Clinical and research laboratories prepare samples in batches, and swirling tubes one at a time on a small mixer takes too long and gives uneven results. They need a multi-tube vortex mixer with a foam clamp: a bench machine that swirls a whole rack of capped tubes at once. One person loads the rack from above, closes the clamp without tools, sets speed, time and steady or pulsed running with a gloved hand, and walks away. The machine must stay where it stands on a smooth bench at every speed. Tubes sometimes leak or break, and spilled liquid must not reach live parts. Surfaces are wiped with 70% ethanol.

The maker is a small sheet-metal and machining shop that assembles by hand. Its laser can't cut a clean round hole smaller than the sheet is thick.

| Need | Target or limit |
|---|---|
| Volume | 1,000 a year |
| Tubes at once | 40 or more, 13 x 75 or 13 x 100 mm, half full |
| Taller ware, in other racks | up to 130 mm long |
| Sideways acceleration at the tubes' feet, full rack | 15 g or more |
| Heaviest load | 4 kg, at 800 rpm or more |
| Width x depth x height, clamp closed | 530 x 310 x 480 mm at most |
| Mass | 18 kg at most |
| Force to raise the clamp | 30 N at most |
| Mains | 100 to 240 V, detachable cord for an IEC 60320 C14 inlet |
| Room temperature | 5 to 40 °C |

# The design

## What the swirl asks of the machine

A vortex forms when a tube's foot runs round a small circle while its top is held. The acceleration is ω²r. With a 2 mm throw, 15 g needs 2,590 rpm, and 3,000 rpm gives 314² x 0.002 = 197 m/s², or 20 g. I sized the machine for 3,000 rpm; the rocking sum at the end sets a lower limit.

Tray, pad, rack and some tubes come to about 2 kg, so the moving mass pulls with nearly 400 N, turning 50 times a second. A machine of 16 kg can't simply sit on that; it must be balanced. The 4 kg load is a second case, at lower speed.

## Choices at the limits

| Question | Option | Outcome |
|---|---|---|
| Throw | 1 mm | 15 g needs 3,660 rpm, close to the tray's twist resonance |
| | **2 mm** | 20 g at 3,000 rpm |
| | 4 mm | doubles the shear of the rubber and its force on the crank |
| Clamp | rides on the tray | 1.4 kg more to shake: 1.4 x 197 = 280 N |
| | **fixed to the frame** | tube tops stand still, which the vortex wants anyway |
| Drive | tray's pin on the motor's shaft | the motor's own bearings take the shaking |
| | **separate crankshaft, 1:1 toothed belt** | the motor's bearings take the belt's pull, not the shaking |
| Keeping the tray from spinning | further cranks | two cranks have dead points, three must match in throw and spacing |
| | **four legs on rubber mounts** | no matching, no sliding joints |
| Access | plate lifts straight up | see the clamp: over 480 mm high |
| | **plate lifts, then swings aside** | 432 mm high |

## One crank and four rubber legs

The mounts, 40 x 30 mm, are 45 N/mm each in shear and stand on a 300 x 144 mm grid. Their twist stiffness is 4 x 45 x (150² + 72²) = 5.0 million N mm/rad. With a full rack the tray rings at about 4,000 rpm. Mounts half as stiff would ring near 2,800 rpm, too close to top speed.

The mounts are always sheared by 2 mm, so they press on the crank with 4 x 45 x 2 = 360 N even when it turns slowly. The pin is 12 mm thick, and the load sits 25.5 mm above its root: 54 MPa, steady because the pull turns with the pin. Even trebled by the sharp step it stays well under C45's yield, about 300 MPa. The upper bearing then carries 360 x 73.5 / 26 = 1.0 kN, and an estimated 1.4 kN at 3,000 rpm with an empty rack, when the balance weights pull too, so it is a 6204, with a 6203 below. The load travels round the outer rings, so these are pressed into a steel block that still grips them when warm. The pin slides in a self-aligning 1201 bearing under the tray; the legs alone set the tray's height.

Each 20 mm leg passes a 36 mm hole in the housing. Less the throw, 6 mm stays free all round.

## Two weights, because the load sits high

A half disc opposite the pin gives 6.4 kg mm, and a thinner one on the pin's side, low on the shaft, gives 2.5 kg mm. The difference, 3.9 kg mm, balances 1.95 kg at 2 mm: the tray with about 0.4 kg of tubes. Together they act (6.4 x 95 - 2.5 x 24.5) / 3.9 = 140 mm above the bench, close to the load. A single weight at 95 mm would leave a couple of about 380 N x 45 mm = 17 N m.

An empty rack is 0.4 kg out of balance, about 80 N; this shakes a 16 kg machine by 0.4 x 2 / 16 = 0.05 mm. A 4.5 kg load is 4.1 kg out, which at 1,000 rpm gives 4.1 x 0.002 x 105² = 90 N, much the same. An accelerometer on the control board therefore lowers the speed under heavy loads.

The base is 6 mm steel and weighs 4.5 kg. At 10 mm it would add 3 kg and break the 18 kg limit.

## Foam that drives as well as holds

At 20 g, friction can't hold a rack. The tray's rims grip the lower pad, and a 20 mm deep pocket in the pad grips the rack. A full rack of about 1.04 kg pushes with 205 N on the short wall of the pocket, about 0.09 MPa; the foam takes 0.25 MPa at a quarter's squeeze. By that measure the 31 mm wall alone would give nearly 3 mm, more than the throw, so the rack's real motion must be worked out, and the pad stiffened if need be, before release. The rack has 10 x 5 blind holes of 13.8 mm, narrowed to 12 mm over the lowest 20 mm to grip each foot while the tube leans above.

## A clamp that gets out of the way

Drawing a 130 mm tube from its hole brings its top to 335 mm. With 80 mm for a hand, and pad, plate and collars above, a plate that only lifts needs posts of about 495 mm to guide its collars.

So the plate slides on two 22 mm posts of unequal height. Raised 99 mm from 13 x 100 mm tubes, it is parked by running the left knob's stud into a groove in the tall post, then swung over the short one. The screw heads under the plate pass 6.6 mm above that post. The plate is aluminium: in steel it would weigh 1.4 kg more and take about 34 N to raise.

## Liquid above, mains below

The tray's floor is closed but for its corner reliefs, which drip next to the leg holes, and a brass slinger covers the drive hole. What enters by the leg holes falls on the chassis plate, which roofs supply and board, and leaves through five 8 mm drains in the base. Supply and board stand 5 mm off the floor.

## Pieces and processes

| Pieces | Material | Process and what it asks |
|---|---|---|
| Base plate | S235 steel | laser; small holes drilled and tapped |
| Rear panel | DC01 steel | laser; screw seats masked for earth |
| Chassis | aluminium 5052 | laser; M4 holes drilled and tapped; post seats reamed in one jig; left bare |
| Tray | aluminium 5052 | laser, brake; bend radius of one thickness, round corner reliefs |
| Top plate | aluminium 5052 | laser; 3.4 mm holes drilled |
| Counterweight, trim weight | S235 steel | laser; counterweight's bore reamed, its screw hole drilled |
| Crankshaft | C45 steel | turned, pin in offset jaws, seats ground |
| Bearing block, stands | 11SMnPb30 steel | turned; both bearing seats in one chucking |
| Holder, collars, legs | aluminium 6061 | turned; holder and collars anodised, legs left bare for earth |
| Slinger | brass | turned |
| Posts | stainless 304 | turned, ground, polished |
| Housing | ABS V0 | injection moulded; 3 mm walls, 1° draft, a slide for the chin |
| Pads, rack | foam; firm EVA for lower pad and rack | sliced; pocket milled, holes drilled |
| Knobs; feet | phenolic; nitrile rubber | pressed round bolt heads |
| Overlay; pad tape | polyester; foam | die cut |
| Control board | FR4 | etched, placed and reflowed |

Bought: 100 W brushless motor, belt and pulleys, bearings, mounts, 24 V supply, C14 inlet with fuse and switch, 4.3 inch touch screen, lined bushes and screws. Fixed screws are locked, because everything shakes.

## Order of assembly

1. Supply, board, earth terminals and rear panel go on the base.
2. Bearings and crankshaft go into the block, and the counterweight onto the shaft; block, motor, belt and trim weight go on the chassis.
3. The chassis goes on its stands, then mounts, posts and legs.
4. The housing, with its screen, goes over the top; then the feet.
5. Slinger, tray with its bearing, pad and rack follow, then the clamp and knobs.

## Check against the brief

| Target | Verdict |
|---|---|
| 1,000 a year | about four a working day; one large mould, most other pieces from sheet, bar and foam; the hours per machine are still to be worked out |
| 40 tubes | met: 50 |
| Ware up to 130 mm | met: the right stud still bears on the short post at 150 mm |
| 15 g, full rack | 15.7 g at the speed limit below, if frame and foam don't give, which the foam will; acceleration at the tubes' feet and motor power to be tested |
| 4 kg at 800 rpm | 800 rpm at 4.5 kg, held there against rocking; to be tested |
| 530 x 310 x 480 mm | met: 477 over the knobs, about 278 over the switch without the cord, 432 |
| 18 kg | about 16 kg estimated; to be weighed |
| 30 N to raise the clamp | about 20 N estimated; to be tested |
| Mains | met: 100 to 240 V supply, C14 inlet |
| 5 to 40 °C, ethanol | to be tested, the ABS first |
| Stays put | to be tested |
| Spills | to be tested, once the leg holes have boots and the motor's leads a drip loop |
| Gloved hand, no tools | two knobs close the clamp; the touch screen must be chosen to work through gloves, and speed, time and pulsing programmed |

At 3,000 rpm the remaining rocking couple would be an estimated 14 N m, and the machine's weight holds about 15; the suction feet are the reserve. That is too little for a machine left to run alone, so the control board caps the speed at 2,650 rpm: the couple falls to 14 x (2,650 / 3,000)² = 10.9 N m, and the tubes still get 277.5² x 0.002 = 154 m/s², or 15.7 g. A 4.5 kg load, 4.1 kg out at some 190 mm above the bench, rocks harder: 90 x 0.19 = 17 N m at 1,000 rpm. The board, warned by its accelerometer, therefore holds it to 800 rpm, which leaves 17 x 0.8² = 10.9 N m. Both limits are settings in the board's program.

Weak spots still open:
- The posts are estimated to sway at 3,700 rpm with 13 x 100 tubes and 3,300 with the longest, not far above top speed; if they measure lower, they must be thicker.
- The leg holes have no boots, and liquid can follow the motor's leads through the grommet to the board. Boots and a drip loop must be added.
- The upper pad's corner passes the short post with only 1.6 mm to spare; the corners must be cut back.
- Tubes must be loaded evenly, with all four corners filled. The buyer has yet to be asked if that suits small batches.

design.py (build123d, millimetres) builds the pieces and their assembly, and ends with product, the parts list, where each made piece names the folder of its shop programs. Its other words: bodies: what moves as one, the first standing still; joins: how the copies of a body hold; joints: a tree, each at 0 in the pose drawn; after: joints that move first; holds_by: the pair that keeps a setting, or hand, or load; loose: taken away before the rest moves; flexible: thin and springy; stops: copies that meet at the end of a range; loops: pins that close a linkage; couples: gears, screws, belts and cables; springs: their two ends; cables: drawn only; order: each copy with the way it comes from, and how far; show: about six seconds of the product at work; comes_out: pulls right out; flexes: a piece that bends as the hinge; in_place: wound, tied or threaded where it sits; carries: the load of its use; yearly: how many are made in a year; spec: the ratings, loads, sizes and flows of such a product; turn: leaves its place by turning; tolerances: datums, sizes and fits that matter, by piece. Part 1 of 2:

FILE: design.py
"""Multi-tube vortex mixer: a tray that orbits on four rubber-mounted legs, under a padded clamp plate on two posts."""
from functools import cache
from math import cos, radians, sin, tan

from build123d import *


PITCH = {3: 0.5, 4: 0.7, 5: 0.8, 6: 1, 10: 1.5}  # ISO coarse threads
CLEAR = {3: 3.4, 4: 4.5, 5: 5.5, 6: 6.6, 10: 11}
EDGE = 0.5  # chamfer on turned pieces
DRAFT = 1

# Base and feet
FOOT_D, FOOT_H, FOOT_LIP, FRONT_FOOT = 47, 10, 1.5, (170, -109)
FOOT_BOSS_D, FOOT_BOLT_L, REAR_FOOT = 20, 10, (176, 87)
BASE_W, BASE_FRONT, BASE_R = 380, -143, 2
BASE_REAR, BASE_T, BASE_WIDE, BASE_STEP = 104, 6, 392, -90  # beside the electrics the base fills the housing
DRAIN_D, DRAIN_GRID = 8, (368, 72)
DECK = FOOT_H + BASE_T

# Housing
CASE_W, CASE_LOW, CASE_TOP, CASE_R, WALL = 400, 16, 107, 3.5, 3
BROW_Y, NOSE_Y, NOSE_Z, CHIN_Y, REAR_Y = -108, -165, 42, -149, 111
LEG_HOLE_D, POST_HOLE_D, DRIVE_HOLE_D = 36, 26, 30
BOSS_D, INSERT_D, INSERT_L = 10, 5, 6
FRONT_FIXES = [(x, -136) for x in (-180, 0, 180)]
REAR_FIXES = [(x, 98) for x in (-130, 130)]
FRONT_PILLAR, REAR_PILLAR = 45, 75
SKIRT_R, SKIRT_T, SKIRT_H = 53, 1.8, 16  # catches what the counterweight flings off

# Rear panel
REAR_H, REAR_T, REAR_LAP, REAR_TAP, REAR_PLAY = 80, 2, 6, 10, 0.5
REAR_SCREWS = (-160, -85, 85, 160)
VENTS, VENT_W, VENT_H, VENT_PITCH, VENT_X = (10, 2), 3, 22, (9, 36), 75

# Front panel
OVERLAY_W, OVERLAY_H, OVERLAY_T, OVERLAY_R = 390, 81, 0.25, 5
SCREEN_AT, VIEW_W, VIEW_H, VIEW_R = (95, 2), 95, 54, 2
LCD_W, LCD_H, LCD_PLAY = 105.5, 67, 1  # 4.3 inch panel
SCREEN_PCB, SCREEN_HOLES, SUNK_D = (126, 72), (119, 60), 6.8
SPACER_H, PCB_T = 5, 1.6

# Chassis: it carries drive, mounts and posts, and roofs the electrics against spills
CHASSIS_W, CHASSIS_FRONT, CHASSIS_T, CHASSIS_GAP, PILLAR_NOTCH = 388, -134, 6, 1, 12
STAND_D, STAND_BORE, STAND_H = 22, 10.5, 35
GROMMET_AT, GROMMET_BORE, GROMMET_HOLE, GROMMET_D, GROMMET_LIP = (157, -31), 14, 22, 25, 3

# Motor and 1:1 belt, HTD 5M on 20 teeth
MOTOR_X, MOTOR_W, MOTOR_L, MOTOR_PCD, PILOT_D, BELT_TAKE_UP = 100, 80, 44, 90, 50, 5
SHAFT_D, SHAFT_L, SHAFT_FLAT = 14, 32, 6
PULLEY_D, PULLEY_W, PULLEY_RIM_D, PULLEY_HUB_D, PULLEY_H, PULLEY_SCREW = 30.7, 14, 35, 24, 21, 17
BELT_W, BELT_T = 9, 1.5

# Crankshaft and its bearings (bore, outside, width)
THROW, CRANK_ANGLE = 2, 113  # 4 mm orbit
LOWER_BEARING, UPPER_BEARING, CRANK_BEARING = (17, 40, 12), (20, 47, 14), (12, 32, 10)  # 6203, 6204, self-aligning 1201
JOURNAL_FIT, SEAT_FIT, HOLDER_FIT, SLIDE_FIT = 0.01, 0.02, 0.03, 0.015  # k5 in a bearing, N7 round it in steel and P7 in aluminium, g6 where a piece slides on
FLANGE_D, UPPER_Z, PIN_TOP, TAIL_TAP, FLOAT = 23, 73, 131.5, 12, 0.5
BLOCK_D, BLOCK_NOSE_D, BLOCK_LIP_D, BLOCK_LIP, BLOCK_PCD, BLOCK_TAP, BLOCK_PLAY = 74, 48, 35, 2, 62, 12, 0.3
CLIP_D, CLIP_T, CLIP_GROOVE = 42.5, 1.75, 1.85  # DIN 472 for a bore of 40

# Two opposed weights balance force and rocking moment of the tray with half a rack of tubes;
# under heavier loads the board's accelerometer holds the speed down
WEIGHT_R, WEIGHT_HUB_R, WEIGHT_FLAT, WEIGHT_T, WEIGHT_Z, WEIGHT_TAP = 47.5, 18, 16, 12, 89, 12
TRIM_R, TRIM_HUB_R, TRIM_T, TRIM_Z, TRIM_PLAY = 46, 13, 5, 22, 0.3

# Slinger and bearing holder
HUB_D, HUB_H, DISC_D, DISC_T, NECK_H = 20, 7.5, 43, 7, 3
LOCK_L, LOCK_TAP, NOTCH_W, NOTCH_R = 20, 7, 6.5, 19
HOLDER_D, HOLDER_H = 47, 12.5
HOLDER_SEAT, HOLDER_FLOOR, HOLDER_WELL_D, HOLDER_HOLE_D, HOLDER_PCD = 2, 1.2, 28, 13, 40  # a cup that keeps the grease

# Legs, tray and rack
LEG_D, LEG_GRID = 20, (300, 144)
MOUNT_D, MOUNT_H, MOUNT_DISC, MOUNT_TAP, TAG_T = 40, 30, 2, 9, 1  # stiff enough that the tray's twist rings above 3900 rpm
TRAY_W, TRAY_D, TRAY_H, TRAY_T, TRAY_Z = 322, 198, 20, 3, 133
TRAY_RELIEF_R = 3  # where two bends meet; the legs flex these corners at every turn
PAD_T, RACK_W, RACK_D, RACK_PROUD = 25, 255, 140, 44
PAD_SQUEEZE, POCKET, POCKET_SQUEEZE, POCKET_LEAD, RELIEF_D = 1, 20, 0.25, 2, 10  # the rims grip the pad, and its pocket grips the rack
TUBE_HOLE_D, TUBE_DEPTH, TUBE_PITCH, TUBE_GRID = 13.8, 55, 24, (10, 5)  # blind, for 13x75 and 13x100 tubes
GRIP_D, GRIP_H, TUBE_LEAD = 12, 20, 1  # the foam grips a tube's foot, and lets it lean above

# Posts and clamp
POST_X, POST_BORE, TALL_TOP, SHORT_TOP = 179, 22, 432, 369
POST_PLAY, POST_TAP, SPIGOT_D, SPIGOT_L, SPIGOT_PLAY, TOMMY_D, TOMMY_UP = 0.15, 21, 15, 5, 0.03, 6, 35
GROOVE_D, GROOVE_W, GROOVE_DOWN, GROOVE_EDGE = 19, 16, 13, 0.3
PLATE_Z, PLATE_T, PLATE_W, PLATE_D, PLATE_END, PLATE_SIDE, PLATE_R = 267, 4, 405, 190, 50, 314, 4
UPPER_W, UPPER_D = 308, 184
TAPE_W, TAPE_D, TAPE_T, TAPE_R = 304, 182, 4, 2
COLLAR_D, COLLAR_H, COLLAR_PCD, KNOB_UP = 44, 47, 35, 24
BUSH_D, BUSH_L, COLLAR_TAP = 25, 15, 10
KNOB_D, KNOB_T, KNOB_DOME, KNOB_HUB_D, KNOB_HUB_L, STUD_FREE, STUD_L = 38, 11, 2.5, 21, 14, 21, 35
LOBES, FLUTE_R, FLUTE_DEPTH = 7, 5, 2.2

# Electrics
INLET_X, INLET_CUT, INLET_HOLES, INLET_DEPTH, INLET_FLANGE, ROCKER_X = -35, (48, 28), 67, 24, 3, 15
BOOT_L, BOOT_T, BOOT_STRETCH = 40, 1.6, 1.5
SUPPLY_AT, SUPPLY_SIZE, SUPPLY_HOLES = (-105, -29), (55, 194, 26), (40, 176)
BOARD_AT, BOARD_SIZE, BOARD_HOLES = (81, -86), (80, 110), (70, 100)  # it lies with its long side along x
POWER_AT, PHASES_AT, HALL_AT, SERIAL_AT = (0, 48), (0, 18), (-34, -22), (8, -49)  # connectors on the board
EARTH_AT, BOND_X, BRAID_AT, LUG_T = (-118, 86), -100, (-150, 28), 1.6  # earth screws in base, rear panel and chassis
CLAMPS, SCREEN_CLAMP, CLAMP_BORE, CLAMP_T, CLAMP_REACH = [(-50, -112), (0, -112)], (100, -70), 5, 1.2, 10

# The inlet's rocker switch: in each pole a sprung plunger throws a forked contact blade over centre
ROCK, ROCKER_W, ROCKER_L, ROCKER_TOP, ROCKER_UNDER, SWITCH_PLAY = 24, 11, 16, 4, 3, 0.1
AXLE_D, AXLE_L, AXLE_Z, STEM_T, STEM_L, POLE_PITCH = 2, 13, 1, 5, 8.5, 6
SPRING_WIRE, SPRING_D, SPRING_FREE, SPRING_COILS, SPRING_SEAT = 0.3, 2.8, 10, 8, 2.5
PLUNGER_D, PLUNGER_L = 3, 7
BLADE_T, BLADE_W, BLADE_ARM, BLADE_TILT, PRONG_L, PRONG_ANGLE = 0.6, 2.5, 5, 24, 2.8, 45
WELL_MOUTH, WELL_WAIST = 19, 10

POST_D = POST_BORE - POST_PLAY
PIN_D = CRANK_BEARING[0] - SLIDE_FIT
CHASSIS_Z = DECK + STAND_H
CHASSIS_TOP = CHASSIS_Z + CHASSIS_T
PULLEY_Z = TRIM_Z + TRIM_T
LOWER_Z = PULLEY_Z + PULLEY_H
CLIP_Z = LOWER_Z + LOWER_BEARING[2]
BLOCK_Z, BLOCK_TOP = LOWER_Z - BLOCK_LIP, UPPER_Z + UPPER_BEARING[2]
TAIL_Z, SLINGER_Z = TRIM_Z + FLOAT, WEIGHT_Z + WEIGHT_T + 1
FLAT_L = LOWER_Z - 1 - TAIL_Z
HOLDER_Z = TRAY_Z - HOLDER_H
BEARING_Z = HOLDER_Z + HOLDER_SEAT
LOCK_H = HUB_H + DISC_T / 2
LEG_Z = CHASSIS_TOP + MOUNT_H + TAG_T
LEG_L = TRAY_Z - LEG_Z
FLOOR_W, FLOOR_D = TRAY_W - 4 * TRAY_T, TRAY_D - 4 * TRAY_T
LOWER_W, LOWER_D = TRAY_W - 2 * (TRAY_T - PAD_SQUEEZE), TRAY_D - 2 * (TRAY_T - PAD_SQUEEZE)
POCKET_SIZE = (RACK_W - 2 * POCKET_SQUEEZE, RACK_D - 2 * POCKET_SQUEEZE)
RACK_Z, RACK_H = TRAY_Z + TRAY_T + PAD_T - POCKET, RACK_PROUD + POCKET
UPPER_PAD_Z = PLATE_Z - TAPE_T - PAD_T
KNOB_Z = PLATE_Z + PLATE_T + KNOB_UP
KNOB_HEAD = STUD_FREE + KNOB_HUB_L
BOARD_Z = DECK + SPACER_H
LEAN = tan(radians(DRAFT))
ORBIT = (THROW * cos(radians(CRANK_ANGLE)), THROW * sin(radians(CRANK_ANGLE)))
PANEL = Plane((0, (BROW_Y + NOSE_Y) / 2, (CASE_TOP + NOSE_Z) / 2), (1, 0, 0), (0, NOSE_Z - CASE_TOP, BROW_Y - NOSE_Y))
BACK = Plane((0, BASE_REAR, FOOT_H + REAR_H / 2), (-1, 0, 0), (0, 1, 0))
INLET_AT = (-INLET_X, (DECK + CHASSIS_Z) / 2 - BACK.origin.Z)  # on the rear panel, under the chassis
BOND_AT = (-BOND_X, INLET_AT[1])
SWITCH = Location(BACK) * Pos(*INLET_AT, REAR_T) * Pos(ROCKER_X, 0, AXLE_Z)
ROCKER = SWITCH * Rot(ROCK / 2, 0, 0)  # off
PLUNGER_REACH = BLADE_ARM * sin(radians(BLADE_TILT)) / sin(radians(ROCK / 2))  # from the axle to the middle of the plunger's nose
BLADE_DOWN = PLUNGER_REACH * cos(radians(ROCK / 2)) + BLADE_ARM * cos(radians(BLADE_TILT))  # from the axle to the blade's foot
FORK_Z = BLADE_ARM - (PLUNGER_D + BLADE_T) / 2 / sin(radians(PRONG_ANGLE))
SPRING_L = SPRING_SEAT + PLUNGER_REACH + PLUNGER_D / 2 - PLUNGER_L
UP = (Align.CENTER, Align.CENTER, Align.MIN)
DOWN = (Align.CENTER, Align.CENTER, Align.MAX)


def corners(size, at=(0, 0)):
    return [(at[0] + i * size[0] / 2, at[1] + j * size[1] / 2) for j in (-1, 1) for i in (-1, 1)]


def ring_of(pcd, count, start=0):
    return [(pcd / 2 * cos(a := radians(start + 360 * k / count)), pcd / 2 * sin(a)) for k in range(count)]


FEET = [(side * x, y) for x, y in (FRONT_FOOT, REAR_FOOT) for side in (-1, 1)]
LEGS = corners(LEG_GRID)
POSTS = [(-POST_X, 0), (POST_X, 0)]
HOLDER_SCREWS = ring_of(HOLDER_PCD, 4, 45)
BLOCK_SCREWS = ring_of(BLOCK_PCD, 4, 45)
MOTOR_SCREWS = ring_of(MOTOR_PCD, 4, 45)
MOTOR_SLOTS = [(MOTOR_X + x, y) for x, y in MOTOR_SCREWS]
COLLAR_SCREWS = ring_of(COLLAR_PCD, 4, 45)
PLATE_SCREWS = [(side * (POST_X + x), y) for side in (-1, 1) for x, y in COLLAR_SCREWS]
SCREEN_SCREWS = corners(SCREEN_HOLES, SCREEN_AT)
SUPPLY_SCREWS = corners(SUPPLY_HOLES, SUPPLY_AT)
PANEL_SCREWS = [(x, (BASE_T - REAR_H) / 2) for x in REAR_SCREWS]
INLET_SCREWS = [(INLET_AT[0] + side * INLET_HOLES / 2, INLET_AT[1]) for side in (-1, 1)]
POLES = [(side * POLE_PITCH / 2, 0) for side in (-1, 1)]
SPRINGS = [ROCKER * Pos(*p, SPRING_SEAT - SPRING_L) for p in POLES]
PLUNGERS = [ROCKER * Pos(*p, -PLUNGER_REACH) for p in POLES]
BLADES = [SWITCH * Pos(*p, -BLADE_DOWN) * Rot(-BLADE_TILT, 0, 0) for p in POLES]
BOSSES = [(*p, DECK + FRONT_PILLAR) for p in FRONT_FIXES] + [(*p, DECK + REAR_PILLAR) for p in REAR_FIXES]
BASE_TAPPED = {6: FEET, 4: [EARTH_AT, *CLAMPS], 3: corners(BOARD_HOLES[::-1], BOARD_AT)}
BASE_CLEAR = {10: POSTS, 6: LEGS, 4: FRONT_FIXES + REAR_FIXES + SUPPLY_SCREWS}
CHASSIS_TAPPED = [BRAID_AT, SCREEN_CLAMP]
# the crankshaft's diameters from its tail up, each with the height at which it ends
CRANK_STEPS = [(d, z - TAIL_Z) for d, z in (
    (SHAFT_D - SLIDE_FIT, LOWER_Z + FLOAT), (LOWER_BEARING[0] + JOURNAL_FIT, CLIP_Z), (FLANGE_D, UPPER_Z),
    (UPPER_BEARING[0] + JOURNAL_FIT, BLOCK_TOP), (UPPER_BEARING[0] - SLIDE_FIT, SLINGER_Z))]
# the block's bores from its top down, each with the height of its floor; only the lower bearing is located
BLOCK_BORES = [(d, z - BLOCK_Z) for d, z in (
    (UPPER_BEARING[1] - SEAT_FIT, UPPER_Z - FLOAT), (LOWER_BEARING[1] + BLOCK_PLAY, CLIP_Z), (LOWER_BEARING[1] - SEAT_FIT, LOWER_Z), (BLOCK_LIP_D, BLOCK_Z))]


def inner_half(z):
    """Half the width between the housing's side walls."""
    return CASE_W / 2 - WALL - LEAN * (z - CASE_LOW)


def drill_depth(size, depth):
    return depth + 2 * PITCH[size]


@cache
def blind_thread(size, depth):
    """The room of a blind tapped hole, from z = 0 down."""
    core, floor = (size - PITCH[size]) / 2, drill_depth(size, depth)
    with BuildPart() as hole:
        with BuildSketch(Plane.XZ):
            Polygon((0, 0), (0, -floor - 0.6 * core), (core, -floor), (core, -depth), (size / 2, -depth), (size / 2, 0), align=None)
        revolve(axis=Axis.Z)
    return hole.part


# ---------------------------------------------------------------- base and housing
def make_base():
    flare = (BASE_WIDE - BASE_W) / 2
    side = [(BASE_W / 2, BASE_FRONT), (BASE_W / 2, BASE_STEP), (BASE_WIDE / 2, BASE_STEP + flare), (BASE_WIDE / 2, BASE_REAR)]
    with BuildPart() as base:
        with BuildSketch() as outline:
            Polygon(*side, *[(-x, y) for x, y in side[::-1]], align=None)
            fillet(outline.vertices(), BASE_R)
            with Locations((0, 0), *corners(DRAIN_GRID)):
                Circle(DRAIN_D / 2, mode=Mode.SUBTRACT)
            for size, places in BASE_TAPPED.items():
                with Locations(places):
                    Circle(size / 2, mode=Mode.SUBTRACT)
            for size, places in BASE_CLEAR.items():
                with Locations(places):
                    Circle(CLEAR[size] / 2, mode=Mode.SUBTRACT)
        extrude(amount=BASE_T)
        with Locations([Location((x, BASE_REAR, BASE_T / 2), (-90, 0, 0)) for x in REAR_SCREWS]):
            add(blind_thread(3, REAR_TAP), mode=Mode.SUBTRACT)
    return base.part


def make_foot():
    """A shallow suction cup, bonded round the head of an M6 bolt; the head itself seats on the base."""
    rim, boss = FOOT_D / 2, FOOT_BOSS_D / 2
    with BuildPart() as foot:
        with BuildSketch(Plane.XZ):
            with BuildLine():
                Polyline((rim - 2, 0), (rim, 0), (rim, FOOT_LIP))
                RadiusArc((rim, FOOT_LIP), (boss + 0.5, 6), -40)
                Polyline((boss + 0.5, 6), (boss, FOOT_H), (0, FOOT_H), (0, 1), (boss, 1), (rim - 2, 0))
            make_face()
        revolve(axis=Axis.Z)
        with Locations(Location((0, 0, FOOT_H), (180, 0, 0))):
            add(make_hex_bolt(FOOT_BOLT_L), mode=Mode.SUBTRACT)
    return foot.part


def case_outline(low):
    """The housing seen from the side, with chin and rear wall carried down to z = low."""
    chin = CHIN_Y + (CHIN_Y - NOSE_Y) * (CASE_LOW - low) / (NOSE_Z - CASE_LOW)
    rear = lambda z: (REAR_Y - LEAN * (z - CASE_LOW), z)
    return [(chin, low), rear(low), rear(CASE_TOP), (BROW_Y, CASE_TOP), (NOSE_Y, NOSE_Z)]


@cache
def case_body(inset):
    """The housing as a solid, or the room inside it, which runs out through the bottom."""
    low = CASE_LOW - 3 * inset
    half = lambda z: CASE_W / 2 - inset - LEAN * (z - CASE_LOW)
    with BuildPart() as body:
        with BuildSketch(Plane.YZ):
            Polygon(*case_outline(low), align=None)
            offset(amount=-inset, kind=Kind.INTERSECTION)
        extrude(amount=CASE_W, both=True)
        with BuildSketch(Plane.XZ):
            Polygon((-half(0), 0), (half(0), 0), (half(TRAY_Z), TRAY_Z), (-half(TRAY_Z), TRAY_Z), align=None)
        extrude(amount=CASE_W, both=True, mode=Mode.INTERSECT)
        fillet(body.edges(), max(CASE_R - inset, WALL / 2))
    return body.part


def rear_opening():
    """The back is open between the side walls, up to a lip that laps over the rear panel."""
    lip = FOOT_H + REAR_H - REAR_LAP
    with BuildPart() as opening:
        with BuildSketch(Plane.XZ):
            Polygon((-inner_half(0), 0), (inner_half(0), 0), (inner_half(lip), lip), (-inner_half(lip), lip), align=None)
        extrude(amount=-2 * REAR_Y)
    return opening.part


def make_housing(drilled=True):
    with BuildPart() as bosses:
        for x, y, z in BOSSES:
            with Locations((x, y, z)):
                Cone(BOSS_D / 2, BOSS_D / 2 + LEAN * (CASE_TOP - z), CASE_TOP - z, align=UP)
                Cylinder(INSERT_D / 2, CASE_TOP - z, align=UP, mode=Mode.SUBTRACT)
        add(case_body(WALL / 2), mode=Mode.INTERSECT)
    with BuildPart() as housing:
        add(case_body(0))
        add(case_body(WALL), mode=Mode.SUBTRACT)
        add(rear_opening(), mode=Mode.SUBTRACT)
        add(bosses.part)
        with BuildSketch(Plane.XZ), Locations((SKIRT_R, CASE_TOP - WALL)):
            Trapezoid(SKIRT_T, SKIRT_H, 90 - DRAFT / 2, rotation=180, align=(Align.CENTER, Align.MIN))
        revolve(axis=Axis.Z)
        with BuildSketch(Plane.XY.offset(CASE_TOP)):
            with Locations(LEGS):
                Circle(LEG_HOLE_D / 2)
            with Locations(POSTS):
                Circle(POST_HOLE_D / 2)
            if drilled:
                Circle(DRIVE_HOLE_D / 2)
        extrude(amount=-WALL, mode=Mode.SUBTRACT)
        with BuildSketch(PANEL):
            with Locations(SCREEN_AT):
                RectangleRounded(LCD_W + LCD_PLAY, LCD_H + LCD_PLAY, 1)
        extrude(amount=-WALL, taper=DRAFT, mode=Mode.SUBTRACT)
        if drilled:
            with Locations(PANEL), Locations(SCREEN_SCREWS):
                CounterSinkHole(CLEAR[3] / 2, SUNK_D / 2, WALL + 1, 90)
    return housing.part


def make_rear_panel():
    with BuildPart() as panel:
        with BuildSketch() as outline:
            Trapezoid(2 * (inner_half(FOOT_H) - REAR_PLAY), REAR_H, 90 - DRAFT)
            fillet(outline.vertices(), BASE_R)
            with Locations(INLET_AT):
                RectangleRounded(INLET_CUT[0] + 0.6, INLET_CUT[1] + 0.6, 1, mode=Mode.SUBTRACT)  # takes the C14 inlet
            with Locations(INLET_SCREWS + PANEL_SCREWS):
                Circle(CLEAR[3] / 2, mode=Mode.SUBTRACT)
            with Locations(BOND_AT):
                Circle(CLEAR[4] / 2, mode=Mode.SUBTRACT)
            with Locations((-VENT_X, 0)), GridLocations(*VENT_PITCH, *VENTS):
                SlotOverall(VENT_H, VENT_W, rotation=90, mode=Mode.SUBTRACT)
        extrude(amount=REAR_T)
    return panel.part


def make_overlay():
    with BuildPart() as overlay:
        with BuildSketch():
            RectangleRounded(OVERLAY_W, OVERLAY_H, OVERLAY_R)
            with Locations(SCREEN_AT):
                RectangleRounded(VIEW_W, VIEW_H, VIEW_R, mode=Mode.SUBTRACT)
        extrude(amount=OVERLAY_T)
    return overlay.part


# ---------------------------------------------------------------- drive
def make_chassis():
    """The motor's flange covers its slots, in which it slides to tighten the belt."""
    rear = BASE_REAR - CHASSIS_GAP
    with BuildPart() as chassis:
        with BuildSketch():
            with Locations((0, (CHASSIS_FRONT + rear) / 2)):
                RectangleRounded(CHASSIS_W, rear - CHASSIS_FRONT, BASE_R)
            with Locations(FRONT_FIXES), Locations((0, -PILLAR_NOTCH / 2)):
                SlotCenterToCenter(PILLAR_NOTCH, PILLAR_NOTCH, rotation=90, mode=Mode.SUBTRACT)
            with Locations(REAR_FIXES), Locations((0, PILLAR_NOTCH / 2)):
                SlotCenterToCenter(PILLAR_NOTCH, PILLAR_NOTCH, rotation=90, mode=Mode.SUBTRACT)
            with Locations((MOTOR_X, 0)):
                SlotCenterToCenter(BELT_TAKE_UP, PILOT_D + BLOCK_PLAY, mode=Mode.SUBTRACT)
            with Locations(MOTOR_SLOTS):
                SlotCenterToCenter(BELT_TAKE_UP, CLEAR[5], mode=Mode.SUBTRACT)
            for d, places in (BLOCK_NOSE_D + BLOCK_PLAY, [(0, 0)]), (GROMMET_HOLE, [GROMMET_AT]), (CLEAR[6], LEGS + BLOCK_SCREWS), (4, CHASSIS_TAPPED):
                with Locations(places):
                    Circle(d / 2, mode=Mode.SUBTRACT)
        extrude(amount=CHASSIS_T)
        with Locations((0, 0, CHASSIS_T)), Locations(POSTS):
            CounterSinkHole(SPIGOT_D / 2, SPIGOT_D / 2 + EDGE, counter_sink_angle=90)  # H7, sets the posts' spacing
    return chassis.part


def make_sleeve(outside, bore, length):
    """The chassis' stands and the tray's legs: one screw through each draws its joint tight."""
    with BuildPart() as sleeve:
        Cylinder(outside / 2, length, align=UP)
        chamfer(sleeve.edges().filter_by(GeomType.CIRCLE), EDGE)
        Hole(bore / 2)
    return sleeve.part


def make_stand():
    return make_sleeve(STAND_D, STAND_BORE, STAND_H)


def make_block():
    """Its nose hangs through the chassis. The load runs round the outer rings, so it is of steel and grips them when warm."""
    height, nose = BLOCK_TOP - BLOCK_Z, CHASSIS_TOP - BLOCK_Z
    with BuildPart() as block:
        Cylinder(BLOCK_NOSE_D / 2, nose, align=UP)
        with Locations((0, 0, nose)):
            Cylinder(BLOCK_D / 2, height - nose, align=UP)
        chamfer(block.edges().sort_by(Axis.Z)[0], EDGE)
        with Locations((0, 0, height)):
            for d, floor in BLOCK_BORES:  # seats of bearings 6204 and 6203
                Hole(d / 2, height - floor)
        chamfer(block.edges().group_by(Axis.Z)[-1], EDGE)
        with Locations((0, 0, CLIP_Z - BLOCK_Z)):
            Cylinder(CLIP_D / 2, CLIP_GROOVE, align=UP, mode=Mode.SUBTRACT)
        with Locations((0, 0, nose)), Locations(BLOCK_SCREWS):
            add(blind_thread(6, BLOCK_TAP), rotation=(180, 0, 0), mode=Mode.SUBTRACT)
    return block.part


def make_crankshaft():
    """The pin stands off toward +x. It slides in the tray's bearing, so the legs alone set the tray's height."""
    top_d, top = CRANK_STEPS[-1]
    with BuildPart() as crank:
        for (d, end), (_, start) in zip(CRANK_STEPS, [(0, 0), *CRANK_STEPS]):  # seats of pulley, 6203, 6204 and counterweight
            with Locations((0, 0, start)):
                Cylinder(d / 2, end - start, align=UP)
        rims = crank.edges().filter_by(GeomType.CIRCLE).group_by(Axis.Z)
        chamfer([rims[0][0], rims[1].sort_by(SortBy.RADIUS)[-1], rims[-1][0]], EDGE)
        with Locations((THROW, 0, top)):
            Cylinder(PIN_D / 2, PIN_TOP - SLINGER_Z, align=UP)  # seat of bearing 1201
        chamfer(crank.edges().sort_by(Axis.Z)[-1], EDGE)
        with Locations((-SHAFT_FLAT, 0, 0)):
            Box(SHAFT_D, SHAFT_D, FLAT_L, align=(Align.MAX, Align.CENTER, Align.MIN), mode=Mode.SUBTRACT)
        add(blind_thread(6, TAIL_TAP), rotation=(180, 0, 0), mode=Mode.SUBTRACT)
        with Locations(Location((top_d / 2, 0, WEIGHT_Z + WEIGHT_T / 2 - TAIL_Z), (0, 90, 0))):
            add(blind_thread(5, WEIGHT_TAP), mode=Mode.SUBTRACT)
        with Locations(Location((THROW - PIN_D / 2, 0, top + LOCK_H), (0, -90, 0))):
            add(blind_thread(3, LOCK_TAP), mode=Mode.SUBTRACT)
    return crank.part


def make_counterweight():
    """It lies toward -x, opposite the pin; a screw through the hub into the crankshaft fixes its angle and height."""
    with BuildPart() as weight:
        with BuildSketch():
            Circle(WEIGHT_R)
            Rectangle(WEIGHT_R, 2 * WEIGHT_R, align=(Align.MIN, Align.CENTER), mode=Mode.SUBTRACT)
            Circle(WEIGHT_HUB_R)
            with Locations((WEIGHT_FLAT, 0)):
                Rectangle(WEIGHT_R, WEIGHT_R, align=(Align.MIN, Align.CENTER), mode=Mode.SUBTRACT)
            Circle(UPPER_BEARING[0] / 2, mode=Mode.SUBTRACT)  # H7
        extrude(amount=WEIGHT_T)
        with Locations(Location((0, 0, WEIGHT_T / 2), (0, 90, 0))):
            Cylinder(CLEAR[5] / 2, WEIGHT_R, align=UP, mode=Mode.SUBTRACT)
    return weight.part


def make_trim_weight():
    """It lies toward +x, low on the crankshaft's flat, and so lifts the plane of balance to that of the load."""
    with BuildPart() as weight:
        with BuildSketch():
            Circle(TRIM_R)
            Rectangle(TRIM_R, 2 * TRIM_R, align=(Align.MAX, Align.CENTER), mode=Mode.SUBTRACT)
            Circle(TRIM_HUB_R)
            Circle((SHAFT_D + TRIM_PLAY) / 2, mode=Mode.SUBTRACT)
            with Locations((-SHAFT_FLAT - TRIM_PLAY / 2, 0)):
                Rectangle(SHAFT_D / 4, SHAFT_D, align=(Align.MAX, Align.CENTER))
        extrude(amount=TRIM_T)
    return weight.part


def make_slinger():
    """Hub and disc run true and cover the drive hole; neck and bore stand off toward +x, on the pin."""
    with BuildPart() as slinger:
        Cylinder(HUB_D / 2, HUB_H, align=UP)
        with Locations((0, 0, HUB_H)):
            Cylinder(DISC_D / 2, DISC_T, align=UP)
        with Locations((THROW, 0, HUB_H + DISC_T)):
            Cylinder(HUB_D / 2, NECK_H, align=UP)
            Hole(CRANK_BEARING[0] / 2)  # H7
        with Locations(Location((0, 0, LOCK_H), (0, -90, 0))):
            Cylinder(CLEAR[3] / 2, DISC_D, align=UP, mode=Mode.SUBTRACT)
        with Locations((-NOTCH_R, 0, LOCK_H)):
            Box(DISC_D, NOTCH_W, DISC_T, align=(Align.MAX, Align.CENTER, Align.CENTER), mode=Mode.SUBTRACT)
    return slinger.part


def make_holder():
    """The bearing goes in from above, and the tray's floor shuts it in."""
    with BuildPart() as holder:
        Cylinder(HOLDER_D / 2, HOLDER_H, align=UP)
        with Locations((0, 0, HOLDER_H)):
            Hole((CRANK_BEARING[1] - HOLDER_FIT) / 2, HOLDER_H - HOLDER_SEAT)  # seat of bearing 1201
            rims = holder.edges().filter_by(GeomType.CIRCLE).group_by(Axis.Z)
            chamfer(rims[0] + rims[-1], EDGE)
            Hole(HOLDER_WELL_D / 2, HOLDER_H - HOLDER_FLOOR)
            Hole(HOLDER_HOLE_D / 2)
        with Locations(HOLDER_SCREWS):
            Hole(4 / 2)
    return holder.part


# ---------------------------------------------------------------- tray
def make_leg():
    return make_sleeve(LEG_D, CLEAR[6], LEG_L)


def tray_rim(length, reach):
    """One rim with its bend, at y = reach; its ends are cut back at 45 degrees, and the corner reliefs run into the bend."""
    t, rise = TRAY_T, TRAY_H - 2 * TRAY_T
    with BuildLine(Plane.YZ.offset(-length / 2)) as middle:
        CenterArc((reach, 2 * t), 1.5 * t, -90, 90)
    with BuildPart() as reliefs, Locations((0, reach)), GridLocations(length, 0, 2, 1):
        Cylinder(TRAY_RELIEF_R, TRAY_H, align=UP)
    with BuildPart() as rim:
        thicken(Face.extrude(middle.edge(), (length, 0, 0)) - reliefs.part, t / 2, both=True)
        with BuildSketch(Plane.XZ.offset(-reach - 2 * t)):
            with Locations((0, 2 * t)):
                Trapezoid(length, rise, 45, align=(Align.CENTER, Align.MIN))
        extrude(amount=t)
    return rim.part


def make_tray():
    with BuildPart() as tray:
        Box(FLOOR_W, FLOOR_D, TRAY_T, align=UP)
        with GridLocations(FLOOR_W, FLOOR_D, 2, 2):
            Hole(TRAY_RELIEF_R)
        with PolarLocations(0, 2):
            add(tray_rim(FLOOR_W, FLOOR_D / 2))
            add(tray_rim(FLOOR_D, FLOOR_W / 2), rotation=(0, 0, 90))
        with Locations(HOLDER_SCREWS):
            Hole(CLEAR[4] / 2)
        with Locations(LEGS):
            Hole(CLEAR[6] / 2)
    return tray.part


def make_lower_pad():
    """Pad and rack are of firm closed-cell EVA foam of 150 kg/m3, 0.25 MPa at a quarter's squeeze"""
    with BuildPart() as pad:
        Box(LOWER_W, LOWER_D, PAD_T, align=UP)
        with Locations((0, 0, PAD_T)):
            Box(*POCKET_SIZE, POCKET, align=DOWN, mode=Mode.SUBTRACT)
            chamfer(pad.faces().sort_by(Axis.Z)[-1].inner_wires()[0].edges(), POCKET_LEAD)
            with Locations(corners(POCKET_SIZE)):
                Hole(RELIEF_D / 2, POCKET)
        with Locations(HOLDER_SCREWS):
            Hole(RELIEF_D / 2)
    return pad.part


def make_rack():
    wide, narrow, step = TUBE_HOLE_D / 2, GRIP_D / 2, GRIP_H - TUBE_DEPTH
    with BuildPart() as hole:
        with BuildSketch(Plane.XZ):
            Polygon((0, 0), (0, -TUBE_DEPTH), (narrow, -TUBE_DEPTH), (narrow, step - 0.6 * (wide - narrow)), (wide, step),
                    (wide, -TUBE_LEAD), (wide + TUBE_LEAD, 0), align=None)
        revolve(axis=Axis.Z)
    with BuildPart() as rack:
        Box(RACK_W, RACK_D, RACK_H, align=UP)
        with Locations((0, 0, RACK_H)), GridLocations(TUBE_PITCH, TUBE_PITCH, *TUBE_GRID):
            add(hole.part, mode=Mode.SUBTRACT)
    return rack.part


# ---------------------------------------------------------------- clamp
def make_short_post(top=SHORT_TOP):
    """z = 0 is the shoulder on the chassis; a bar through the cross hole holds the post while its bolt is tightened."""
    with BuildPart() as post:
        Cylinder(POST_D / 2, top - CHASSIS_TOP, align=UP)
        Cylinder((SPIGOT_D - SPIGOT_PLAY) / 2, SPIGOT_L, align=DOWN)
        rims = post.edges().sort_by(Axis.Z)
        chamfer([rims[0], rims[-1]], EDGE)
        with Locations(Location((0, 0, -SPIGOT_L), (180, 0, 0))):
            add(blind_thread(10, POST_TAP), mode=Mode.SUBTRACT)
        with Locations(Location((0, 0, TOMMY_UP), (0, 90, 0))):
            Hole(TOMMY_D / 2)
    return post.part


def make_tall_post():
    """The left knob's stud rides in the groove while the plate is swung aside."""
    with BuildPart() as post:
        add(make_short_post(TALL_TOP))
        with BuildSketch(Plane.XY.offset(TALL_TOP - CHASSIS_TOP - GROOVE_DOWN)):
            Circle(POST_BORE)
            Circle(GROOVE_D / 2, mode=Mode.SUBTRACT)
        extrude(amount=-GROOVE_W, mode=Mode.SUBTRACT)
        rims = post.edges().filter_by(GeomType.CIRCLE).group_by(SortBy.RADIUS)[-1].sort_by(Axis.Z)
        chamfer(rims[-3:-1], GROOVE_EDGE)
    return post.part


def make_top_plate():
    quarter = [(PLATE_W / 2, PLATE_END / 2), (PLATE_SIDE / 2, PLATE_D / 2)]
    half = quarter + [(-x, y) for x, y in quarter[::-1]]
    with BuildPart() as plate:
        with BuildSketch() as outline:
            Polygon(*half, *[(-x, -y) for x, y in half], align=None)
            fillet(outline.vertices(), PLATE_R)
            with Locations(POSTS):
                Circle(POST_BORE / 2 + 0.5, mode=Mode.SUBTRACT)
            with Locations(PLATE_SCREWS):
                Circle(CLEAR[3] / 2, mode=Mode.SUBTRACT)
        extrude(amount=PLATE_T)
    return plate.part


def make_tape():
    with BuildPart() as tape:
        with BuildSketch():
            RectangleRounded(TAPE_W, TAPE_D, TAPE_R)
        extrude(amount=TAPE_T)
    return tape.part


def make_upper_pad():
    with BuildPart() as pad:
        Box(UPPER_W, UPPER_D, PAD_T, align=UP)
    return pad.part


def make_collar():
    with BuildPart() as collar:
        Cylinder(COLLAR_D / 2, COLLAR_H, align=UP)
        Hole(BUSH_D / 2)  # H7, takes a PTFE-lined bush at each end
        chamfer(collar.edges().filter_by(GeomType.CIRCLE), EDGE)
        with Locations(Location((0, 0, KNOB_UP), (0, 90, 0))):
            Cylinder(6 / 2, COLLAR_D, align=UP, mode=Mode.SUBTRACT)
        with Locations(COLLAR_SCREWS):
            add(blind_thread(3, COLLAR_TAP), rotation=(180, 0, 0), mode=Mode.SUBTRACT)
    return collar.part


def make_knob():
    """A lobed grip, moulded round the head of an M6 bolt whose tip is at z = 0."""
    rim, hub, crown = KNOB_D / 2, KNOB_HUB_D / 2, KNOB_HEAD + KNOB_T + KNOB_DOME
    brim = (rim - LEAN * KNOB_T, KNOB_HEAD + KNOB_T)
    with BuildPart() as knob:
        with BuildSketch(Plane.XZ) as section:
            with BuildLine():
                Polyline((0, crown), (0, STUD_FREE), (hub - LEAN * KNOB_HUB_L, STUD_FREE), (hub, KNOB_HEAD), (rim, KNOB_HEAD), brim)
                TangentArc((0, crown), brim, tangent=(1, 0))
            make_face()
            fillet(section.vertices().sort_by_distance((*brim, 0))[0], 1)
        revolve(axis=Axis.Z)
        with Locations((0, 0, KNOB_HEAD)), PolarLocations(rim + FLUTE_R - FLUTE_DEPTH, LOBES):
            Cone(FLUTE_R, FLUTE_R + LEAN * crown, crown, align=UP, mode=Mode.SUBTRACT)
        fillet(knob.edges().sort_by(Axis.Z)[0], 1)
        with Locations((0, 0, STUD_L)):
            add(make_hex_bolt(STUD_L), mode=Mode.SUBTRACT)
    return knob.part


def make_board():
    with BuildPart() as board:
        with BuildSketch():
            Rectangle(*BOARD_SIZE)
            with Locations(corners(BOARD_HOLES)):
                Circle(3.2 / 2, mode=Mode.SUBTRACT)
        extrude(amount=PCB_T)
    return board.part


# ---------------------------------------------------------------- bought parts
HEADS = {"cap": {3: (5.5, 3), 4: (7, 4), 5: (8.5, 5), 6: (10, 6)}, "button": {4: (7.6, 2.2), 5: (9.5, 2.75), 6: (10.5, 3.3)},
         "pan": {3: (5.6, 2.4), 4: (8, 3.1)}, "hexagon": {6: (10, 4), 10: (16, 6.4)}}


@cache
def make_screw(kind, size, length):
    """ISO 4762 cap, ISO 7045 pan, ISO 7380 button, ISO 10642 sunk or ISO 4026 set screw."""
    with BuildPart() as screw:
        Cylinder(size / 2, length, align=DOWN)
        if kind in ("cap", "pan"):
            Cylinder(HEADS[kind][size][0] / 2, HEADS[kind][size][1], align=UP)
        elif kind == "button":
            Cone(HEADS[kind][size][0] / 2, size / 2, HEADS[kind][size][1], align=UP)
        elif kind == "sunk":
            Cone(size / 2, 1.12 * size, 0.62 * size, align=DOWN)
        if kind == "pan":
            fillet(screw.edges().sort_by(Axis.Z)[-1], 0.4 * size)
        with BuildSketch(Plane.XY.offset(screw.part.bounding_box().max.Z)):
            if kind == "pan":
                with PolarLocations(0, 2, angular_range=180):
                    Rectangle(0.9 * size, size / 4)
            else:
                RegularPolygon(size * (0.4 if kind == "cap" else 0.27), 6, major_radius=False)
        extrude(amount=-size / 2, mode=Mode.SUBTRACT)
    return screw.part


@cache
def make_hex_bolt(length, size=6):
    """ISO 4017."""
    flats, height = HEADS["hexagon"][size]
    with BuildPart() as bolt:
        with BuildSketch():
            RegularPolygon(flats / 2, 6, major_radius=False)
        extrude(amount=height)
        Cylinder(size / 2, length, align=DOWN)
    return bolt.part


@cache
def make_ring(bore, outside, height, align=UP):
    """Washers, spacers, bushes, inserts, earth terminals, springs and bearing rings, without their teeth, knurls, tails and coils"""
    with BuildPart() as ring:
        Cylinder(outside / 2, height, align=align)
        Hole(bore / 2)
    return ring.part


def make_bearing(bore, outside, width):
    """Its inner and its outer ring."""
    split = bore + 0.32 * (outside - bore)
    return make_ring(bore, split, width), make_ring(split + 0.1, outside, width)


def make_lock_nut(size):
    """ISO 10511."""
    flats = {3: 5.5, 4: 7}[size]
    with BuildPart() as nut:
        with BuildSketch():
            RegularPolygon(flats / 2, 6, major_radius=False)
        extrude(amount=0.8 * size)
        Cylinder(0.47 * flats, size + 1, align=UP)
        Hole(size / 2)
    return nut.part


def make_pillar(length):
    """A hexagon spacer, M4 inside at its foot and M4 outside on top."""
    with BuildPart() as pillar:
        with BuildSketch():
            RegularPolygon(7 / 2, 6, major_radius=False)
        extrude(amount=length)
        Cylinder(4 / 2, length + 6, align=UP)
        Cylinder(4 / 2, 10, align=UP, mode=Mode.SUBTRACT)
    return pillar.part


def make_screen_spacer():
    """It is tapped through, and locks its screw in the housing, so the screen comes off from inside."""
    with BuildPart() as spacer:
        with BuildSketch():
            RegularPolygon(5.5 / 2, 6, major_radius=False)
        extrude(amount=SPACER_H)
        Hole(3 / 2)
    return spacer.part


def make_circlip():
    with BuildPart() as clip:
        with BuildSketch():
            Circle(CLIP_D / 2)
            Circle(CLIP_D / 2 - 3.9, mode=Mode.SUBTRACT)
            Rectangle(CLIP_D, 7, align=(Align.MIN, Align.CENTER), mode=Mode.SUBTRACT)
        extrude(amount=CLIP_T)
    return clip.part


def make_cable_clamp():
    """A P-clip; its screw is at the origin and the cable runs along x."""
    outside = CLAMP_BORE / 2 + CLAMP_T
    with BuildPart() as clamp:
        with BuildSketch(Plane.YZ):
            with Locations((CLAMP_REACH, 0)):
                Rectangle(CLAMP_REACH + 5, 2 * CLAMP_T, align=(Align.MAX, Align.MIN))
            with Locations((CLAMP_REACH, outside)):
                Circle(outside)
                Circle(CLAMP_BORE / 2, mode=Mode.SUBTRACT)
        extrude(amount=5, both=True)
        Hole(CLEAR[4] / 2)
    return clamp.part


def make_mount_rubber():
    """The rubber of a vibration mount, sheared by the throw as it always sits."""
    with BuildPart() as rubber:
        for x, z in (0, MOUNT_DISC), (THROW, MOUNT_H - MOUNT_DISC):
            with BuildSketch(Plane((x, 0, z))):
                Circle(MOUNT_D / 2)
        loft()
        add(make_mount_end(), mode=Mode.SUBTRACT)
        with Locations(Location((THROW, 0, MOUNT_H), (180, 0, 0))):
            add(make_mount_end(), mode=Mode.SUBTRACT)
    return rubber.part


def make_mount_end():
    """The steel disc that is bonded to each end of the rubber, with its blind M6 nut."""
    with BuildPart() as end:
        Cylinder(MOUNT_D / 2, MOUNT_DISC, align=UP)
        Cylinder(10 / 2, MOUNT_TAP + 1, align=UP)
        Cylinder(6 / 2, MOUNT_TAP, align=UP, mode=Mode.SUBTRACT)
    return end.part


def make_grommet():
    with BuildPart() as grommet:
        with Locations((0, 0, -GROMMET_LIP), (0, 0, CHASSIS_T)):
            Cylinder(GROMMET_D / 2, GROMMET_LIP, align=UP)
        Cylinder(GROMMET_HOLE / 2, CHASSIS_T, align=UP)
        Hole(GROMMET_BORE / 2)
    return grommet.part


def make_motor():
    """z = 0 is the flange's face; the leads leave by the box toward +x."""
    with BuildPart() as motor:
        with BuildSketch():
            RectangleRounded(MOTOR_W, MOTOR_W, 6)
        extrude(amount=-12)
        Cylinder(MOTOR_W / 2 - 1, MOTOR_L, align=DOWN)
        Cylinder(PILOT_D / 2, 2, align=UP)
        with Locations((MOTOR_W / 2 - 2, 0, -MOTOR_L / 2)):
            Box(8, 30, 14)
        with Locations(MOTOR_SCREWS):
            Hole(5 / 2, 12)
        with Locations((0, 0, 2)):
            Hole(SHAFT_D / 2 + 0.05, MOTOR_L - 4)
    return motor.part


def make_motor_shaft():
    with BuildPart() as shaft:
        with Locations((0, 0, SHAFT_L)):
            Cylinder(SHAFT_D / 2, SHAFT_L + MOTOR_L - 7, align=DOWN)
        with Locations((-SHAFT_FLAT, 0, 5)):
            Box(SHAFT_D, SHAFT_D, SHAFT_L, align=(Align.MAX, Align.CENTER, Align.MIN), mode=Mode.SUBTRACT)
    return shaft.part


def make_pulley():
    """Its set screw lies toward -x. Pulleys and belt are drawn without their teeth"""
    with BuildPart() as pulley:
        Cylinder(PULLEY_HUB_D / 2, PULLEY_H, align=UP)
        Cylinder(PULLEY_D / 2, PULLEY_W, align=UP)
        with Locations((0, 0, 0), (0, 0, PULLEY_W - 1)):
            Cylinder(PULLEY_RIM_D / 2, 1, align=UP)
        Hole(SHAFT_D / 2)
        with Locations(Location((0, 0, PULLEY_SCREW), (0, -90, 0))):
            Cylinder(4 / 2, PULLEY_HUB_D, align=UP, mode=Mode.SUBTRACT)
    return pulley.part


def make_belt():
    with BuildPart() as belt:
        with BuildSketch():
            SlotCenterToCenter(MOTOR_X, PULLEY_D + 2 * BELT_T)
            SlotCenterToCenter(MOTOR_X, PULLEY_D, mode=Mode.SUBTRACT)
        extrude(amount=BELT_W / 2, both=True)
    return belt.part


def make_screen():
    """z = 0 is the glass, level with the housing's face."""
    with BuildPart() as screen:
        Box(LCD_W - 0.4, LCD_H - 0.4, WALL + SPACER_H, align=DOWN)
        with Locations((0, 0, -WALL - SPACER_H)):
            Box(*SCREEN_PCB, PCB_T, align=DOWN)
            Box(20, 8, PCB_T + 6, align=DOWN)
        with Locations(corners(SCREEN_HOLES)):
            Hole(3.2 / 2)
    return screen.part


def make_supply():
    with BuildPart() as supply:
        Box(*SUPPLY_SIZE, align=UP)
        with Locations(corners(SUPPLY_HOLES)):
            Cylinder(4 / 2, 8, align=UP, mode=Mode.SUBTRACT)
    return supply.part


def switch_well():
    """The switch's room about its axle: a ledge backs the rocker, the prongs land flat on the floor, and each blade has its own V seat."""
    ledge = -ROCKER_UNDER * cos(radians(ROCK / 2)) - SWITCH_PLAY
    landed = radians(BLADE_TILT + PRONG_ANGLE)
    floor = (FORK_Z * sin(radians(PRONG_ANGLE)) - BLADE_T / 2) / sin(landed) - BLADE_DOWN
    side = [(WELL_WAIST / 2, floor + WELL_WAIST / 2 / tan(landed)), (WELL_WAIST / 2, ledge), (WELL_MOUTH / 2, ledge), (WELL_MOUTH / 2, INLET_FLANGE)]
    with BuildPart() as well:
        with BuildSketch(Plane.YZ):
            Polygon((0, floor), *side, *[(-y, z) for y, z in side[::-1]], align=None)
        extrude(amount=ROCKER_W / 2 + SWITCH_PLAY, both=True)
        Cylinder(AXLE_D / 2, AXLE_L + 2 * SWITCH_PLAY, rotation=(0, 90, 0))
        with Locations(POLES), Locations(Location((0, 0, -BLADE_DOWN), (45, 0, 0))), Locations((0, -BLADE_T / 2, -BLADE_T / 2)):
            Box(BLADE_W + SWITCH_PLAY, BLADE_ARM, BLADE_ARM, align=(Align.CENTER, Align.MIN, Align.MIN))
    return well.part

def make_inlet():
    """IEC 60320 C14 inlet with fuse drawer and switch; z = 0 is the panel's face. Its fixed contacts are one with the body"""
    with BuildPart() as inlet:
        with BuildSketch():
            RectangleRounded(INLET_HOLES + 10, INLET_CUT[1] + 6, 4)
            with GridLocations(INLET_HOLES, 0, 2, 1):
                Circle(CLEAR[3] / 2, mode=Mode.SUBTRACT)
        extrude(amount=INLET_FLANGE)
        with BuildSketch():
            RectangleRounded(*INLET_CUT, 1)
        extrude(amount=-INLET_DEPTH)
        with Locations((0, 0, -INLET_DEPTH)), GridLocations(14, 0, 3, 1):
            Box(0.8, 6.3, 8, align=DOWN)
        with BuildSketch(Plane((-8, 3, INLET_FLANGE))) as mouth:
            Rectangle(24.5, 16.5)
            chamfer(mouth.vertices().group_by(Axis.Y)[-1], 4.5)
        extrude(amount=-17, mode=Mode.SUBTRACT)
        for x, y, length in (-15, 1, 12), (-8, 5, 15), (-1, 1, 12):
            with Locations((x, y, INLET_FLANGE - 17)):
                Box(2, 4, length, align=UP)
        with Locations((-8, -10, INLET_FLANGE)):
            Box(24, 6, 1, align=UP)
        with Locations((ROCKER_X, 0, AXLE_Z)):
            add(switch_well(), mode=Mode.SUBTRACT)
    return inlet.part


def make_boot():
    """It is stretched over the back of the inlet; the leads leave by its side toward +x."""
    width, height = (side - BOOT_STRETCH for side in INLET_CUT)
    with BuildPart() as boot:
        with BuildSketch():
            RectangleRounded(width + 2 * BOOT_T, height + 2 * BOOT_T, 1 + BOOT_T)
        extrude(amount=-BOOT_L)
        with BuildSketch():
            RectangleRounded(width, height, 1)
        extrude(amount=BOOT_T - BOOT_L, mode=Mode.SUBTRACT)
        with Locations((0, 0, BOOT_T - BOOT_L)):
            Box(INLET_CUT[0], 18, 8, align=(Align.MIN, Align.CENTER, Align.MIN), mode=Mode.SUBTRACT)
    return boot.part


def make_rocker():
    """Its axle lies along x, and its stem is bored for a spring and a plunger at each pole."""
    end = ROCKER_L / 2
    rise = end * tan(radians(ROCK / 2))
    side = [(end, rise - ROCKER_UNDER), (end, rise + ROCKER_TOP)]
    with BuildPart() as rocker:
        with BuildSketch(Plane.YZ):
            Polygon((0, -ROCKER_UNDER), *side, (0, ROCKER_TOP), *[(-y, z) for y, z in side[::-1]], align=None)
            Rectangle(STEM_T, STEM_L, align=(Align.CENTER, Align.MAX))
        extrude(amount=ROCKER_W / 2, both=True)
        Cylinder((AXLE_D - SWITCH_PLAY) / 2, AXLE_L, rotation=(0, 90, 0))
        with Locations((0, 0, SPRING_SEAT)), Locations(POLES):
            Cylinder((PLUNGER_D + SWITCH_PLAY) / 2, SPRING_SEAT + STEM_L, align=DOWN, mode=Mode.SUBTRACT)
    return rocker.part


def make_plunger():
    """The origin is the middle of its ball nose."""
    with BuildPart() as plunger:
        Sphere(PLUNGER_D / 2, arc_size2=0, align=DOWN)
        Cylinder(PLUNGER_D / 2, PLUNGER_L - PLUNGER_D / 2, align=UP)
    return plunger.part


def make_blade():
    """It rocks on its foot, at the origin, with the plunger's nose in its fork; one prong lands on the contact, the other on a rest."""
    with BuildPart() as blade:
        with BuildSketch(Plane.YZ):
            with Locations((0, FORK_Z / 2)):
                SlotCenterToCenter(FORK_Z, BLADE_T, rotation=90)
            with Locations((0, FORK_Z)), PolarLocations(PRONG_L / 2, 2, 90 - PRONG_ANGLE, 2 * PRONG_ANGLE, endpoint=True):
                SlotCenterToCenter(PRONG_L, BLADE_T)
        extrude(amount=BLADE_W / 2, both=True)
    return blade.part


if __name__ == "__main__":
    FLIP = Rot(180, 0, 0)
    CRANK = Rot(0, 0, CRANK_ANGLE)
    JOURNAL = Pos(*ORBIT)
    FACE, REAR = Location(PANEL), Location(BACK.offset(REAR_T))
    SIDES = [Pos(-POST_X, 0) * Rot(0, 0, 180), Pos(POST_X, 0)]
    KNOBS = [side * Pos(POST_D / 2, 0, KNOB_Z) * Rot(0, 90, 0) for side in SIDES]
    PULLEYS = [Pos(MOTOR_X, 0, PULLEY_Z), Pos(0, 0, PULLEY_Z) * CRANK]
    CLIPS = [*[Pos(*p, DECK) for p in CLAMPS], Pos(*SCREEN_CLAMP, CHASSIS_TOP)]
    foot, stand, leg, collar, knob, cable_clamp = make_foot(), make_stand(), make_leg(), make_collar(), make_knob(), make_cable_clamp()
    rubber, mount_end, pulley, nut, screen_spacer = make_mount_rubber(), make_mount_end(), make_pulley(), make_lock_nut(3), make_screen_spacer()
    front_pillar, rear_pillar, lug = make_pillar(FRONT_PILLAR), make_pillar(REAR_PILLAR), make_ring(4.3, 9, LUG_T)
    lower, upper, crank = make_bearing(*LOWER_BEARING), make_bearing(*UPPER_BEARING), make_bearing(*CRANK_BEARING)
    plunger, blade = make_plunger(), make_blade()
    assembly = Compound(children=[
        Pos(0, 0, FOOT_H) * make_base(),  # Base plate-1
        *[Pos(*p) * foot for p in FEET],  # Foot
        *[Pos(*p, FOOT_H) * FLIP * make_hex_bolt(FOOT_BOLT_L) for p in FEET],  # Foot stud
        Pos() * make_housing(),  # Housing-1
        *[Pos(*p) * FLIP * make_ring(4, INSERT_D, INSERT_L, DOWN) for p in BOSSES],  # Insert
        *[Pos(*p, DECK) * front_pillar for p in FRONT_FIXES],  # Front pillar
        *[Pos(*p, DECK) * rear_pillar for p in REAR_FIXES],  # Rear pillar
        *[Pos(*p, FOOT_H) * FLIP * make_screw("pan", 4, 12) for p in FRONT_FIXES + REAR_FIXES],  # Base screw
        FACE * make_overlay(),  # Overlay-1
        FACE * Pos(*SCREEN_AT) * make_screen(),  # Touch screen-1
        *[FACE * Pos(*p, -0.04) * make_screw("sunk", 3, 16) for p in SCREEN_SCREWS],  # Screen screw
        *[FACE * Pos(*p, -WALL - SPACER_H) * screen_spacer for p in SCREEN_SCREWS],  # Screen spacer
        *[FACE * Pos(*p, -WALL - SPACER_H - PCB_T) * FLIP * nut for p in SCREEN_SCREWS],  # Screen nut
        Location(BACK) * make_rear_panel(),  # Rear panel-1
        *[REAR * Pos(*p) * make_screw("cap", 3, 10) for p in PANEL_SCREWS],  # Panel screw
        REAR * Pos(*INLET_AT) * make_inlet(),  # Mains inlet-1
        ROCKER * make_rocker(),  # Switch rocker-1
        *[place * make_ring(SPRING_D - 2 * SPRING_WIRE, SPRING_D, SPRING_L) for place in SPRINGS],  # Switch spring
        *[place * plunger for place in PLUNGERS],  # Switch plunger
        *[place * blade for place in BLADES],  # Contact blade
        REAR * Pos(*INLET_AT, -REAR_T) * make_boot(),  # Inlet boot-1
        *[REAR * Pos(*p, INLET_FLANGE) * make_screw("cap", 3, 10) for p in INLET_SCREWS],  # Inlet screw
        *[REAR * Pos(*p, -REAR_T) * FLIP * nut for p in INLET_SCREWS],  # Inlet nut
        Pos(*SUPPLY_AT, DECK + SPACER_H) * make_supply(),  # Power supply-1
        *[Pos(*p, DECK) * make_ring(4.3, 8, SPACER_H) for p in SUPPLY_SCREWS],  # Supply spacer
        *[Pos(*p, FOOT_H) * FLIP * make_screw("pan", 4, 16) for p in SUPPLY_SCREWS],  # Supply screw
        Pos(*EARTH_AT, DECK) * lug,  # Earth terminal-1
        Pos(*EARTH_AT, DECK + LUG_T) * lug,  # Earth terminal-2
        Pos(*EARTH_AT, DECK + 2 * LUG_T) * make_screw("cap", 4, 10),  # Earth screw-1
        REAR * Pos(*BOND_AT, -REAR_T) * FLIP * lug,  # Earth terminal-3
        REAR * Pos(*BOND_AT) * make_screw("cap", 4, 10),  # Earth screw-2
        REAR * Pos(*BOND_AT, -REAR_T - LUG_T) * FLIP * make_lock_nut(4),  # Earth nut-1
        Pos(*BRAID_AT, CHASSIS_TOP) * lug,  # Earth terminal-4
        Pos(*BRAID_AT, CHASSIS_TOP + LUG_T) * make_screw("cap", 4, 10),  # Earth screw-3
        *[place * cable_clamp for place in CLIPS],  # Cable clamp
        *[place * Pos(0, 0, 2 * CLAMP_T) * make_screw("cap", 4, 8) for place in CLIPS],  # Clamp screw
